We need a rack for the labs that keep frozen samples in chest freezers and nitrogen tanks. It's an upright tower that holds one column of standard two-inch cryoboxes, and it stands tightly packed among others like it. The boxes are 133 mm square and 50 or 52 mm high, weigh up to half a kilo full, and have deep lids that come down to 10 mm from the bottom. Each rack gets a place 145 mm square and 800 mm high, handles included and with the boxes secured. Twelve boxes is the least we can sell; if more fit, I want them.

People lift it out with both hands in thick cryogloves, and now and then with one hand for a moment. They stand it on a bench, take out any one box without disturbing the rest, and put it back, all without tools. No box may slide out while the rack is being lifted and swung about, even if it leans well forward. Empty, it should weigh no more than 1.2 kg. Whatever they lift it by should take a 200 N test pull in all and not stay bent.

It lives at -80 °C, or down to -196 °C in nitrogen, and comes back to room temperature for washing with mild detergent and a wipe with 70% ethanol. Cold gas has to reach every box, and liquid nitrogen has to run off as the rack comes up. We expect to make about 1,500 a year. It's a mid-priced product: labs buy racks by the dozen and compare prices, but they won't forgive one that drops samples.

# The design

## How many boxes fit in 800 mm

A 52 mm box needs a little height to slide in. With 2 mm of play and a 0.8 mm shelf, the pitch is 54.8 mm. Fourteen levels and a 1.5 mm top plate come to 14 × 54.8 + 1.5 = 768.7 mm, which leaves 31 mm for handles and box retention. Fifteen would need 823.5 mm. Even without play they would take 793.5 mm and leave 6.5 mm for handles. So it is 14.

**Loads.** Fourteen boxes at 0.5 kg and a rack of about 1 kg weigh 79 N; with some frost I take 81 N. I size the handles for a 225 N pull, above the 200 N asked.

## A tower that weighs about a kilo

| Choice | Option | Result |
|---|---|---|
| Frame | Two full side panels, 0.8 mm aluminium | 465 g against 180 g for four uprights; the rack reaches 1.32 kg, and its sides are shut to gas |
| | **Four narrow uprights** | 1.04 kg, open on every side |
| Sheet | Stainless, even at half the thickness | about 1.4 kg of sheet alone |
| | **Aluminium 5052-H32** | about 0.96 kg of sheet; stays tough at -196 °C |
| Retention | A spring clip at each box | 21,000 clips a year, working in ice against gloved hands |
| | One bar held only at its ends | bends, see below |
| | **One rod through every shelf** | one part secures all 14 boxes |
| Handles | Fixed grip | 35 mm of glove room does not fit in 31 mm |
| | One folding bail | two gloved hands do not fit side by side on a 141 mm rack |
| | **Two folding bails** | one for each hand |

Each shelf is a tray, open at the front, with 15 mm flanges on the other three sides. The flanges guide the box, stiffen the floor and give the uprights something to be welded to. They stand 14.2 mm above the floor. A lid rim starts at 10 mm and can rise 4 mm before the lid meets the shelf above, so as drawn it cannot ride over a flange. Only 0.2 mm is left, so the flange height needs a tolerance that keeps it from coming out low.

A 70 mm hole in each of the 13 shelves drains nitrogen and saves about 107 g in all. The base has no holes and drains by its open front and notched rear corners.

## Fitting box and rod into the depth

- **Width:** 138 mm between flanges gives a box 2.5 mm a side. Flanges and uprights bring the outside to 141.2 mm. The thicker top plate leaves 136.6 mm, or 1.8 mm a side.
- **Depth:** upright 0.8, rear flange 0.8, box 133, gap 2.0, rod 3, play 0.4 and front web 1.2 make 141.2 mm.

The top plate has no rear flange. One in its 1.5 mm sheet would stop the top box 0.7 mm short of the others and take that from the rod's gap.

## One rod for fourteen boxes

The rod is 3 mm stainless wire. It passes through the top plate and 13 shelves and stands on the base. If the rack lies right forward, each box pushes with 5 N. Held only at its ends, the rod would see 70 N × 767 mm / 8 / 2.65 mm³ = 2,500 MPa and fold. Held at every shelf, it sees 5 × 55 / 4 / 2.65 = 26 MPa between them. Below the lowest shelf its tip stands free on the base, and there the bottom box can bend it to 5 × 54 / 2.65 = 102 MPa at most, half the 205 MPa or so at which soft 304 yields.

The holes are 6 × 3.8 mm slots, long across the rack, so 14 holes in line need little accuracy sideways and stay close fore and aft. The top is hooked, and the short leg drops 8 mm into a second slot. Without that slot the hook could swing 23 mm out over the next rack. There is 16.5 mm under the hook for a finger.

From +20 to -196 °C the aluminium shrinks about 0.8 mm more than the rod (5 × 10⁻⁶ × 216 × 769), which the 8 mm covers. A box left sticking out blocks the rod, so the user notices it. While boxes are handled, the rod can hang behind the rack, hooked over the rear keeper's saddle.

## Handles that lie down

Each bail is 3 mm wire, 110 mm wide and 49 mm long on its centre lines. Its ends turn in under a 98 mm saddle, the keeper. The bails fold inward onto a 5 mm lip, with 11 mm between their grips and 10 mm beneath them for a gloved fingertip.

With both grips in one fist, the bails lean at about 33°, and a full rack pulls each along its legs with 40.5 / sin 33° = 74 N. Spread over 85 mm of hand, with the corners taken as pinned, that is 74 × (220 − 85) / 8 / 2.65 = 470 MPa. Soft stainless would stay bent, so the wire is spring-hard 301. By the same sum 2 mm wire would see 1,600 MPa. The 225 N pull makes it 470 × 225 / 81 = 1,300 MPa in the 3 mm wire, and full-hard 301 yields near 965 MPa. The corners are stiff, though, and share the moment: the most the wire sees is 2 / (2 × 49 / 110 + 3) = 0.51 of that, or 660 MPa.

The whole rack hangs from the top plate and keepers, so these are 1.5 mm: 6.6 times as stiff as 0.8 mm sheet.

## Pieces and how they are made

| Piece | A year | Material | Process | What it asks of the shape |
|---|---|---|---|---|
| Shelf | 19,500 | 5052-H32, 0.8 mm | progressive die | 1.2 mm inside radius, notched corners, hole 1.5 thicknesses from the edge |
| Base | 1,500 | same | laser, press brake | same bends |
| Top plate | 1,500 | 5052-H32, 1.5 mm | laser, press brake | slots in line with the shelves' |
| Front upright | 3,000 | 5052-H32, 0.8 mm | laser | flat strip, etched weld marks |
| Rear upright | 3,000 | same | laser, one bend | equal legs, so one piece fits both corners |
| Keeper | 3,000 | 5052-H32, 1.5 mm | laser, forming die | feet wide enough for a weld |
| Handle | 3,000 | stainless 301, 3 mm | wire bender | one bend radius |
| Locking rod | 1,500 | stainless 304, 3 mm | wire bender | same radius, chamfered tips |

Only the shelf's volume pays for a progressive die. The cardboard boxes are bought.

Spot welds join the sheet, since rivet heads would stand in the pockets. The aluminium stays bare for welding. There are six spots on each of 14 trays, four on the top plate's flanges and nine on each keeper: 106 in all. On the trays they lie 8.7 mm above the floor, which clears a 16 mm electrode. At the top plate the distance is only 8.0 mm, so a slimmer electrode is needed there.

## Order of assembly

1. Lay each keeper over its bail's ends and weld it to the top plate. The bail cannot be threaded in later.
2. Stack base, shelves and top plate in a comb fixture, with a gauge rod through the slots.
3. Weld the rear uprights, then the front ones.
4. Wash, try a box in each pocket, try the rod and pull-test the handles.

## Check against the brief

| Target | Verdict |
|---|---|
| 12 boxes or more, 50 or 52 mm high | Met: 14, with 2 mm over the taller box |
| 145 mm square | Met: 141.2 mm with the bails folded inward |
| 800 mm high | Met: 782 mm to the folded bails, 788 mm to the rod's hook |
| 1.2 kg empty | Met: 1.04 kg with the rod |
| Any box out alone, no tools | Met, once the rod is drawn: a push from behind, through an opening 107 mm wide and 40 mm high, starts the box. Not shown with ice on the rod, see below |
| Boxes stay in when leaning | Met with the rod fitted; only gravity holds the rod, so not upside down. Missed if the rod is forgotten |
| Stands on a bench | Missed: it topples at about 10° unless a hand steadies it |
| Two-handed lift | Not shown in gloves: the rack hangs plumb from upright bails, but the fitted rod's hook, 12.5 mm in front of the front grip, leaves 29.5 mm of height there instead of the 35 mm a glove needs. To be tried, and the hook lowered or moved if it is in the way |
| Thick gloves | To be tested: 10 mm under the folded grips and 16.5 mm under the rod's hook are tight |
| One-handed lift | To be tested: the fist must squeeze 40.5 / tan 33° = 62 N |
| 200 N without a set | To be tested, on wire and sample welds; welding softens this sheet |
| -196 °C, cold gas, draining, washing | Aluminium and 304 suit, and every pocket is open at the front, sides and rear; run-off, and the toughness of the hard 301 wire at -196 °C, to be tested |
| Mid price | Not costed; the price of a rack, with its 106 welds and a share of the shelf's die, has to be worked out before release |

**Trade-offs I accept:**
- Held by one bail, the rack hangs about 8° askew.
- The rod needs about 770 mm of draw.

**Still open:**
- A bail pushed past upright falls outward and sticks out 35 mm, beyond the 145 mm place. It needs a stop at upright, which the model lacks.
- Ice may grip the rod. Drawing it from a frosted rack has to be tested, and the slots widened if it sticks.

## It can topple, or shed its boxes

- The rack topples at about 10° (70.6 mm over a centre of mass near 385 mm), so one hand must steady it on the bench. It needs a bench stand with a broader foot, one per bench; the width has to be worked out from a gloved hand's push at the top.
- With the rod out, only friction holds all 14 boxes. If it is forgotten, they can fall on someone's feet as the rack is lifted. Each tray must hold its box back without the rod, yet let a gloved hand take it out; both have to be tested, the hold on a leaning rack.

Neither is in the model that follows yet, and both hold up its release.

design.py (build123d, millimetres) builds the pieces and their assembly, and ends with product, the parts list, where each made piece names the folder of its shop programs. Its other words: bodies: what moves as one, the first standing still; joins: how the copies of a body hold; joints: a tree, each at 0 in the pose drawn; after: joints that move first; holds_by: the pair that keeps a setting, or hand, or load; loose: taken away before the rest moves; stops: copies that meet at the end of a range; order: each copy with the way it comes from, and how far; show: about six seconds of the product at work; carries: the load of its use; yearly: how many are made in a year; spec: the ratings, loads, sizes and flows of such a product; turn: leaves its place by turning.

FILE: design.py
"""Vertical chest freezer rack for 14 two-inch cryoboxes, of spot-welded aluminium sheet."""
from math import asin, atan, cos, degrees, hypot, radians, sin, tan

from build123d import *


# Frame
LEVELS = 14
SIDE = 141.2  # outside, both ways
PITCH = 54.8  # cryobox bay: 138 wide, 139.6 deep, 54 high (136.6 between the top plate's flanges), 135 deep behind the rod
T, BEND_R = 0.8, 1.2  # sheet, and inside radius of its bends
TOP_T, TOP_R = 1.5, 1.5  # top plate and keepers are thicker: the whole rack hangs from them
FLANGE = 15  # high enough that the welding electrode has room and no lid rides over it
RELIEF = 1  # the corner notch reaches so far past both bends
CORNER_R = 1.5  # of all blanks
DRAIN_D = 70  # in the middle of each shelf, to save weight and let nitrogen run off
STRIP_W = 22
ANGLE_LEG = 17
SPOT_D, SPOT_DEPTH = 3.5, 0.1  # dent of a spot weld; until it is welded, an etched ring marks its place
SPOT_FROM_EDGE = 6  # on the legs of the angle
SPOT_UP = 9.5  # on the flanges: a 16 mm electrode clears the tray's floor
HALF = SIDE / 2
TRAY_HALF = HALF - T  # over the side and rear flanges
HEIGHT = LEVELS * PITCH + TOP_T
SPOT_Z = [level * PITCH + SPOT_UP for level in range(LEVELS)] + [HEIGHT - SPOT_UP]

# Wire of the handles and the rod
WIRE = 3
WIRE_R = 6  # centre line
BAIL_CHAMFER, ROD_CHAMFER = 0.5, 1  # the rod's tips lead into the holes

# Handles
BAIL_W, BAIL_REACH = 110, 49
BAIL_RAISED = 33  # degrees above the top plate, where one hand takes both grips
PIVOT_Y, PIVOT_Z = 55, HEIGHT + WIRE / 2
BAIL_GAP = 1  # between its turned-in ends, which butt under load and keep the bends off the keeper

# Keepers, measured from the bail's pivot
KEEPER_L = BAIL_W - 2 * WIRE_R  # it lies on straight wire only, and the bends stop the bail sideways
KEEPER_FOOT, KEEPER_SLOPE = 14.5, 55  # to the edge of the outer foot; degrees of the flanks
KEEPER_PLAY = 0.3  # over the wire
KEEPER_RIDGE = WIRE / 2 + KEEPER_PLAY + WIRE / 2 / cos(radians(KEEPER_SLOPE))  # where its flanks would meet
KEEPER_ROOT = KEEPER_RIDGE / tan(radians(KEEPER_SLOPE))
NOTCH_L, NOTCH_DEPTH = 64, 5  # in the outer foot, round the rod holes
LIP_L, LIP_Y, LIP_H = 120, 23, 5  # the folded bail lies on the lip, with 10 of finger room under its grip
WING_Y = 12  # where the inner foot widens to the lip
ROW_Y, ROW_PITCH, ROW_SPOTS = 9.5, 11.5, 5  # spot welds along the inner foot
END_SPOT_X = 43  # and one at each end of both feet, where the bail pulls
KEEPER_SPOTS = [*[((n - ROW_SPOTS // 2) * ROW_PITCH, ROW_Y) for n in range(ROW_SPOTS)],
                *[(x, y) for x in (-END_SPOT_X, END_SPOT_X) for y in (-ROW_Y, ROW_Y)]]
TOP_SPOTS = [(x, side * (PIVOT_Y - y)) for side in (-1, 1) for x, y in KEEPER_SPOTS]
BAIL_FOLDED = degrees(atan((LIP_H - WIRE / 2) / LIP_Y) + asin(WIRE / 2 / hypot(LIP_H - WIRE / 2, LIP_Y)))

# Locking rod
HOLE_L, HOLE_W, HOLE_WEB = 6, 3.8, 1.2  # oblong along the front edge, clear of the boxes
HOOK_SPAN = 25
HOOK_RISE, HOOK_LEG = 18, 26  # from the middle of the seated hook's bar to the top plate, and to its tip
ROD_L = HEIGHT + HOOK_RISE - T
ROD_Y = -HALF + HOLE_WEB + HOLE_W / 2
TOP_HOLES_X = [0, -HOOK_SPAN]
ASIDE_Y = TRAY_HALF + WIRE / 2  # the drawn rod hangs at the back, hooked behind the rear keeper's saddle
ASIDE_Z = HEIGHT + TOP_T + HOOK_LEG - ROD_L

# Two-inch cryobox, 133 x 133
BOX, BOX_H, LID_H = 133, 50, 40
BOARD, WALL, LID_PLAY = 1, 1.5, 0.5  # floor and ceiling, walls, play a side
LAP_W, LAP_T = 12, 0.2  # laps of the paper wrap at the corners
CELLS, DIVIDER_T, DIVIDER_H = 9, 0.6, 30  # 9 x 9 cryovial holes
BOX_BASE = BOX - 2 * (WALL + LID_PLAY)
BOX_Y = TRAY_HALF - T - BOX / 2  # pushed home against the rear flange


def tray(thickness, radius, holes_x, rear_flange=True):
    """Open at the front, with flanges on the other sides, and rod holes along the front edge."""
    notch = thickness + radius + RELIEF
    with BuildPart() as part:
        with Locations((0, -HALF)):
            Box(2 * TRAY_HALF, HALF + TRAY_HALF, FLANGE, align=(Align.CENTER, Align.MIN, Align.MIN))
        _, *folds, rear_fold = part.edges().group_by(Axis.Z)[0].sort_by(Axis.Y)
        fillet([*folds, rear_fold] if rear_flange else folds, thickness + radius)
        top, (front, *_, rear) = part.faces().sort_by(Axis.Z)[-1], part.faces().sort_by(Axis.Y)
        offset(amount=-thickness, openings=[top, front] if rear_flange else [top, front, rear])
        with BuildSketch():
            with Locations((-TRAY_HALF, TRAY_HALF), (TRAY_HALF, TRAY_HALF)):
                RectangleRounded(2 * notch, 2 * notch, RELIEF)
            for x in holes_x:
                with Locations((x, ROD_Y)):
                    SlotOverall(HOLE_L, HOLE_W)
        extrude(amount=FLANGE, mode=Mode.SUBTRACT)
        fillet(part.edges().group_by(Axis.Z)[-1].group_by(SortBy.LENGTH)[0], CORNER_R)
    return part.part


def make_base():
    """It has no hole: the rod's tip stands on it."""
    return tray(T, BEND_R, [])


def make_shelf():
    with BuildPart() as part:
        add(tray(T, BEND_R, [0]))
        Hole(DRAIN_D / 2)
    return part.part


def make_top_plate():
    """Fitted upside down, so that the hole for the rod's hook lies to the right."""
    with BuildPart() as part:
        add(tray(TOP_T, TOP_R, TOP_HOLES_X, rear_flange=False))  # the top box goes as far in as the others
        with Locations([(x, y, TOP_T) for x, y in TOP_SPOTS]):
            Hole(SPOT_D / 2, SPOT_DEPTH)
    return part.part


def make_front_upright():
    """Lies flat along x, outer face up."""
    with BuildPart() as part:
        with BuildSketch():
            RectangleRounded(HEIGHT, STRIP_W, CORNER_R, align=(Align.MIN, Align.CENTER))
        extrude(amount=T)
        with Locations([(z, 0, T) for z in SPOT_Z]):
            Hole(SPOT_D / 2, SPOT_DEPTH)
    return part.part


def make_rear_upright():
    """Stands with its corner on the z axis and its legs along +x and +y.

    Both legs are marked alike, so that it serves either side; the rear leg's top mark stays unwelded.
    """
    with BuildPart() as part:
        with BuildSketch() as section:
            Polygon((0, 0), (ANGLE_LEG, 0), (ANGLE_LEG, T), (T, T), (T, ANGLE_LEG), (0, ANGLE_LEG), align=None)
            fillet(section.vertices().sort_by_distance((T, T))[0], BEND_R)
            fillet(section.vertices().sort_by_distance((0, 0))[0], T + BEND_R)
        extrude(amount=HEIGHT)
        fillet(part.edges().group_by(SortBy.LENGTH)[0], CORNER_R)
        for leg, way in (Plane.XZ, 1), (Plane.YZ.rotated((0, 0, 180)), -1):
            with Locations(leg), Locations([(way * (ANGLE_LEG - SPOT_FROM_EDGE), z) for z in SPOT_Z]):
                Hole(SPOT_D / 2, SPOT_DEPTH)
    return part.part


def bent_wire(corners, tip_chamfer):
    with BuildPart() as part:
        with BuildLine() as path:
            FilletPolyline(*corners, radius=WIRE_R)
        with BuildSketch(Plane(path.line @ 0, z_dir=path.line % 0)):
            Circle(WIRE / 2)
        sweep()
        chamfer(part.faces().filter_by(GeomType.PLANE).edges(), tip_chamfer)
    return part.part


def make_handle():
    """A bail that lies flat and pivots about x."""
    half = [(BAIL_GAP / 2, 0), (BAIL_W / 2, 0), (BAIL_W / 2, BAIL_REACH)]
    return bent_wire(half + [(-x, y) for x, y in reversed(half)], BAIL_CHAMFER)


def make_locking_rod():
    """Stands on its tip, with the hook toward +x."""
    return bent_wire([(0, 0, 0), (0, 0, ROD_L), (HOOK_SPAN, 0, ROD_L), (HOOK_SPAN, 0, ROD_L - HOOK_LEG)], ROD_CHAMFER)


def make_keeper():
    """A long saddle over a wire along x, with a foot on each side for the spot welds, and a lip toward +y."""
    with BuildPart() as part:
        with BuildSketch(Plane.YZ):
            with BuildLine() as underside:
                Polyline((-KEEPER_FOOT, 0), (-KEEPER_ROOT, 0), (0, KEEPER_RIDGE), (KEEPER_ROOT, 0),
                         (LIP_Y + TOP_T, 0), (LIP_Y + TOP_T, LIP_H))
                fillet(underside.vertices().group_by(Axis.Y)[0].sort_by(Axis.X)[1:], TOP_T + TOP_R)
                fillet(underside.vertices().sort_by_distance((0, KEEPER_RIDGE))[0], WIRE / 2)
                offset(amount=TOP_T, side=Side.LEFT, kind=Kind.INTERSECTION)
            make_face()
        extrude(amount=LIP_L / 2, both=True)
        fillet(part.edges().filter_by(Axis.Y).group_by(Axis.Y)[-1].group_by(Axis.Z)[-1], CORNER_R)
        with BuildSketch() as plan:
            with Locations((0, WING_Y)):
                Rectangle(LIP_L, LIP_Y, align=(Align.CENTER, Align.MIN))
            with Locations((0, -KEEPER_FOOT)):
                Rectangle(KEEPER_L, KEEPER_FOOT + LIP_Y, align=(Align.CENTER, Align.MIN))
                Rectangle(NOTCH_L, 2 * NOTCH_DEPTH, mode=Mode.SUBTRACT)
            fillet(plan.vertices(), CORNER_R)
        extrude(amount=2 * LIP_H, mode=Mode.INTERSECT)
    return part.part


def box_half(size, height):
    """An open board tray with the wrap's laps on its front and back."""
    with BuildPart() as part:
        with BuildSketch():
            RectangleRounded(size, size, WALL / 2)
            with Locations((0, -size / 2), (0, size / 2)):
                Rectangle(size - 2 * LAP_W, 2 * LAP_T, mode=Mode.SUBTRACT)
        extrude(amount=height)
        with BuildSketch(Plane.XY.offset(BOARD)):
            Rectangle(size - 2 * WALL, size - 2 * WALL)
        extrude(amount=height, mode=Mode.SUBTRACT)
    return part.part


def make_box_base():
    return box_half(BOX_BASE, BOX_H - BOARD)


def make_box_lid():
    return box_half(BOX, LID_H)


def make_box_divider():
    inside = BOX_BASE - 2 * WALL
    with BuildPart() as part:
        with BuildSketch():
            with PolarLocations(0, 2, angular_range=180), GridLocations(inside / CELLS, 0, CELLS - 1, 1):
                Rectangle(DIVIDER_T, inside - LID_PLAY)
        extrude(amount=DIVIDER_H)
    return part.part


if __name__ == "__main__":
    shelf, strip, angle = make_shelf(), make_front_upright(), make_rear_upright()
    handle, keeper = make_handle(), make_keeper()
    box_base, box_lid, box_divider = make_box_base(), make_box_lid(), make_box_divider()
    boxes = [Pos(0, BOX_Y, level * PITCH + T) for level in range(LEVELS)]
    sides = [Plane((s * TRAY_HALF, STRIP_W / 2 - HALF, 0), x_dir=(0, 0, 1), z_dir=(s, 0, 0)) for s in (-1, 1)]
    assembly = Compound(children=[
        Location() * make_base(),  # Base-1
        *[Pos(0, 0, level * PITCH) * shelf for level in range(1, LEVELS)],  # Shelf
        Location((0, 0, HEIGHT), (0, 180, 0)) * make_top_plate(),  # Top plate-1
        *[Location(side) * strip for side in sides],  # Front upright
        Location((-HALF, HALF, 0), (0, 0, -90)) * angle,  # Rear upright-1
        Location((HALF, HALF, 0), (0, 0, 180)) * angle,  # Rear upright-2
        *[Rot(0, 0, a) * Location((0, -PIVOT_Y, PIVOT_Z), (BAIL_RAISED, 0, 0)) * handle for a in (0, 180)],  # Handle
        *[Rot(0, 0, a) * Pos(0, -PIVOT_Y, HEIGHT) * keeper for a in (0, 180)],  # Keeper
        Location((0, ASIDE_Y, ASIDE_Z), (0, 0, -90)) * make_locking_rod(),  # Locking rod-1
        *[place * box_base for place in boxes],  # Box base
        *[place * Pos(0, 0, BOARD) * box_divider for place in boxes],  # Box divider
        *[place * Location((0, 0, BOX_H), (0, 180, 0)) * box_lid for place in boxes],  # Box lid
    ])

TRAYS = ["Base-1", *[f"Shelf-{n}" for n in range(1, LEVELS)], "Top plate-1"]
REAR_UPRIGHTS = ["Rear upright-1", "Rear upright-2"]
UPRIGHTS = [*REAR_UPRIGHTS, "Front upright-1", "Front upright-2"]
KEEPERS = ["Keeper-1", "Keeper-2"]
BOXES = {f"box {n}": [f"Box base-{n}", f"Box divider-{n}", f"Box lid-{n}"] for n in range(1, LEVELS + 1)}
SHEET = {"material": "aluminium 5052-H32", "finish": "aluminium"}
CRYOBOX = {"bought": "cardboard cryobox 133 x 133 x 50, 81 cells", "material": "card", "finish": "#e4e5ee paint", "prop": True}

FOLDED, UPRIGHT, OPEN = (angle - BAIL_RAISED for angle in (BAIL_FOLDED, 90, 180))
GRIP_Y = PIVOT_Y - BAIL_REACH * cos(radians(BAIL_RAISED))
GRIP_Z = PIVOT_Z + BAIL_REACH * sin(radians(BAIL_RAISED))
BAILS = [("front handle", "Handle-1", "Keeper-1", -1), ("rear handle", "Handle-2", "Keeper-2", 1)]
ROD_SEATED, ROD_OUT = T - ASIDE_Z, 820
HOOK = [0, ASIDE_Y - HOOK_SPAN / 2, ASIDE_Z + ROD_L]
BOX_OUT, BOX_NUDGED = 140, 30
BOX_9_Z = 8 * PITCH + BOX_H / 2
BOX_9_FRONT, BOX_9_BACK = [0, BOX_Y - BOX / 2, BOX_9_Z], [BOX / 4, BOX_Y + BOX / 2, BOX_9_Z]
BOX_9_RUBS, ROD_RUBS = [["Box base-9", "Shelf-8"]], [["Locking rod-1", "Top plate-1"]]
PROOF_LOAD, FULL_BOX = 225, 5  # newtons; the full rack weighs 81 at most


def act(name, joint, grip, at, by, curve):
    """The other hand steadies the rack by its top plate."""
    return {"act": name, "joint": joint, "from": curve[0][0], "to": curve[-1][0], "grip": grip, "at": at,
            "hold": "Top plate-1", "by": by, "curve": curve, "source": "worked"}


product = {
    "name": "Vertical chest freezer rack for 14 cryoboxes",
    "yearly": 1500,
    "pieces": {
        "Base": {"folder": "base", **SHEET},
        "Shelf": {"folder": "shelf", **SHEET},
        "Top plate": {"folder": "top_plate", **SHEET},
        "Front upright": {"folder": "front_upright", **SHEET},
        "Rear upright": {"folder": "rear_upright", **SHEET},
        "Keeper": {"folder": "keeper", **SHEET},
        "Handle": {"folder": "handle", "material": "stainless spring steel 301", "finish": "stainless steel"},
        "Locking rod": {"folder": "locking_rod", "material": "stainless steel 304", "finish": "stainless steel"},
        "Box base": {**CRYOBOX, "grams": 35},
        "Box divider": {**CRYOBOX, "grams": 20},
        "Box lid": {**CRYOBOX, "grams": 33},
    },
    "bodies": {"frame": [*TRAYS, *UPRIGHTS, *KEEPERS], "front handle": ["Handle-1"], "rear handle": ["Handle-2"],
               "rod": ["Locking rod-1"], **BOXES},
    # All are spot welds through laps.
    "joins": [*[[t, u, "weld"] for t in TRAYS for u in UPRIGHTS], *[[k, "Top plate-1", "weld"] for k in KEEPERS]],
    "joints": [
        *[{"name": name, "type": "hinge", "on": "frame", "moves": name, "at": [0, s * PIVOT_Y, PIVOT_Z], "axis": [-s, 0, 0],
           "range": [FOLDED, OPEN], "holds_by": "posed"} for name, _, _, s in BAILS],
        {"name": "rod", "type": "turn-slide", "on": "frame", "moves": "rod", "axis": [0, 0, 1],
         "at": [(ASIDE_Y - ROD_Y) / 2, (ASIDE_Y + ROD_Y) / 2, HEIGHT], "loose": True,
         "range": {"slide": [ROD_SEATED, ROD_OUT], "turn": [0, 90]}, "after": {"rod.slide": ROD_OUT, "rod.turn": 90}},
        # A box is free while the rod is out; the fitted rod stops it within 2.5 mm.
        *[{"name": name, "type": "slide", "on": "frame", "moves": name, "at": [0, 0, level * PITCH + T], "axis": [0, -1, 0],
           "range": [0, BOX_OUT], "loose": True} for level, name in enumerate(BOXES)],
    ],
    "stops": [
        *[{"joint": name, "at": FOLDED, "between": [bail, keeper]} for name, bail, keeper, _ in BAILS],
        *[{"joint": name, "at": OPEN, "between": [bail, "Top plate-1"]} for name, bail, *_ in BAILS],
        {"joint": "rod.slide", "at": ROD_SEATED, "between": ["Locking rod-1", "Base-1"]},
        *[{"joint": name, "at": 0, "between": [copies[-1], stop]} for (name, copies), stop in zip(BOXES.items(), TRAYS)],
    ],
    "order": [
        # A keeper goes in under the bail's legs and drops over its ends.
        *[{"group": name, "steps": [{"put": [bail]}, {"put": [keeper], "path": [[0, 0, 4], [0, -s * 60, 0]]}]}
          for name, bail, keeper, s in BAILS],
        {"group": "top", "steps": [
            {"put": ["Top plate-1"]},
            *[{"put": [f"@{name}"], "from": [0, 0, 1], "travel": 20} for name, *_ in BAILS]]},
        {"put": TRAYS[:-1]},  # in a comb fixture
        {"put": ["@top"], "from": [0, 0, 1], "travel": 30},
        {"put": REAR_UPRIGHTS, "from": [0, 1, 0], "travel": 30},
        {"put": ["Front upright-1"], "from": [-1, 0, 0], "travel": 20},
        {"put": ["Front upright-2"], "from": [1, 0, 0], "travel": 20},
        *[{"put": copies, "from": [0, -1, 0], "travel": BOX_OUT} for copies in BOXES.values()],
        {"put": ["Locking rod-1"], "from": [0, 1, 1], "travel": 50},
    ],
    "show": [
        {"move": {"box 9": 110, "box 12": 70}, "seconds": 1},
        {"move": {"box 9": 0, "box 12": 0}, "seconds": 1},
        {"move": {"rod.slide": ROD_OUT}, "seconds": 0.7},
        {"move": {"rod.turn": 90}, "seconds": 0.4},
        {"move": {"rod.slide": ROD_SEATED}, "seconds": 1.3},
        {"move": {"front handle": UPRIGHT, "rear handle": UPRIGHT}, "seconds": 0.7},
        {"move": {"front handle": FOLDED, "rear handle": FOLDED}, "seconds": 1},
    ],
    "carries": [{"on": [name], "newtons": FULL_BOX} for name in TRAYS[:-1]],
    "spec": {
        "size": [SIDE, SIDE, None],  # without the rod that hangs behind; fitted, it lies within
        "grams": 1040,
        "mates": [["Shelf-1", "cryobox bay"], ["Base-1", "cryobox bay"]],
        "meets": ["water", "ethanol"],
        "range_c": [-196, 20],
        # A bail turns on its pivots, so it is pulled along its legs.
        "loads": [{"on": bail, "newtons": PROOF_LOAD / 2 / sin(radians(BAIL_RAISED)), "at": [0, s * GRIP_Y, GRIP_Z],
                   "way": [0, s * (GRIP_Y - PIVOT_Y), GRIP_Z - PIVOT_Z]} for _, bail, _, s in BAILS],
        # The forces are those with empty boxes.
        "acts": [
            *[act(f"raise {name}", name, bail, [0, s * GRIP_Y, GRIP_Z], ["weight"], [[FOLDED, 0.08], [0, 0.07]])
              for name, bail, _, s in BAILS],
            # One fist takes both grips and keeps them at their angle with 17 N (62 N on a full rack); or two hands take them upright.
            {"act": "lift", "mate": "chest freezer", "grip": "Handle-1", "at": [0, -GRIP_Y, GRIP_Z], "by": ["weight"],
             "curve": [[0, 0], [5, 23], [800, 23]], "source": "worked"},
            act("draw locking rod", "rod.slide", "Locking rod-1", HOOK, ROD_RUBS, [[ROD_SEATED, 0.6], [ROD_OUT, 0.45]]),
            act("nudge box from behind", "box 9", "Box lid-9", BOX_9_BACK, BOX_9_RUBS, [[0, 0.4], [2, 0.3], [BOX_NUDGED, 0.3]]),
            act("draw box", "box 9", "Box lid-9", BOX_9_FRONT, BOX_9_RUBS, [[BOX_NUDGED, 0.3], [BOX_OUT, 0.3]]),
            act("return box", "box 9", "Box lid-9", BOX_9_FRONT, BOX_9_RUBS, [[BOX_OUT, 0.3], [0, 0.3]]),
            act("refit locking rod", "rod.slide", "Locking rod-1", HOOK, ROD_RUBS, [[ROD_OUT, -0.45], [ROD_SEATED, -0.3]]),
            *[act(f"fold {name}", name, bail, [0, s * GRIP_Y, GRIP_Z], ["weight"], [[0, -0.07], [FOLDED, -0.08]])
              for name, bail, _, s in BAILS],
        ],
    },
}
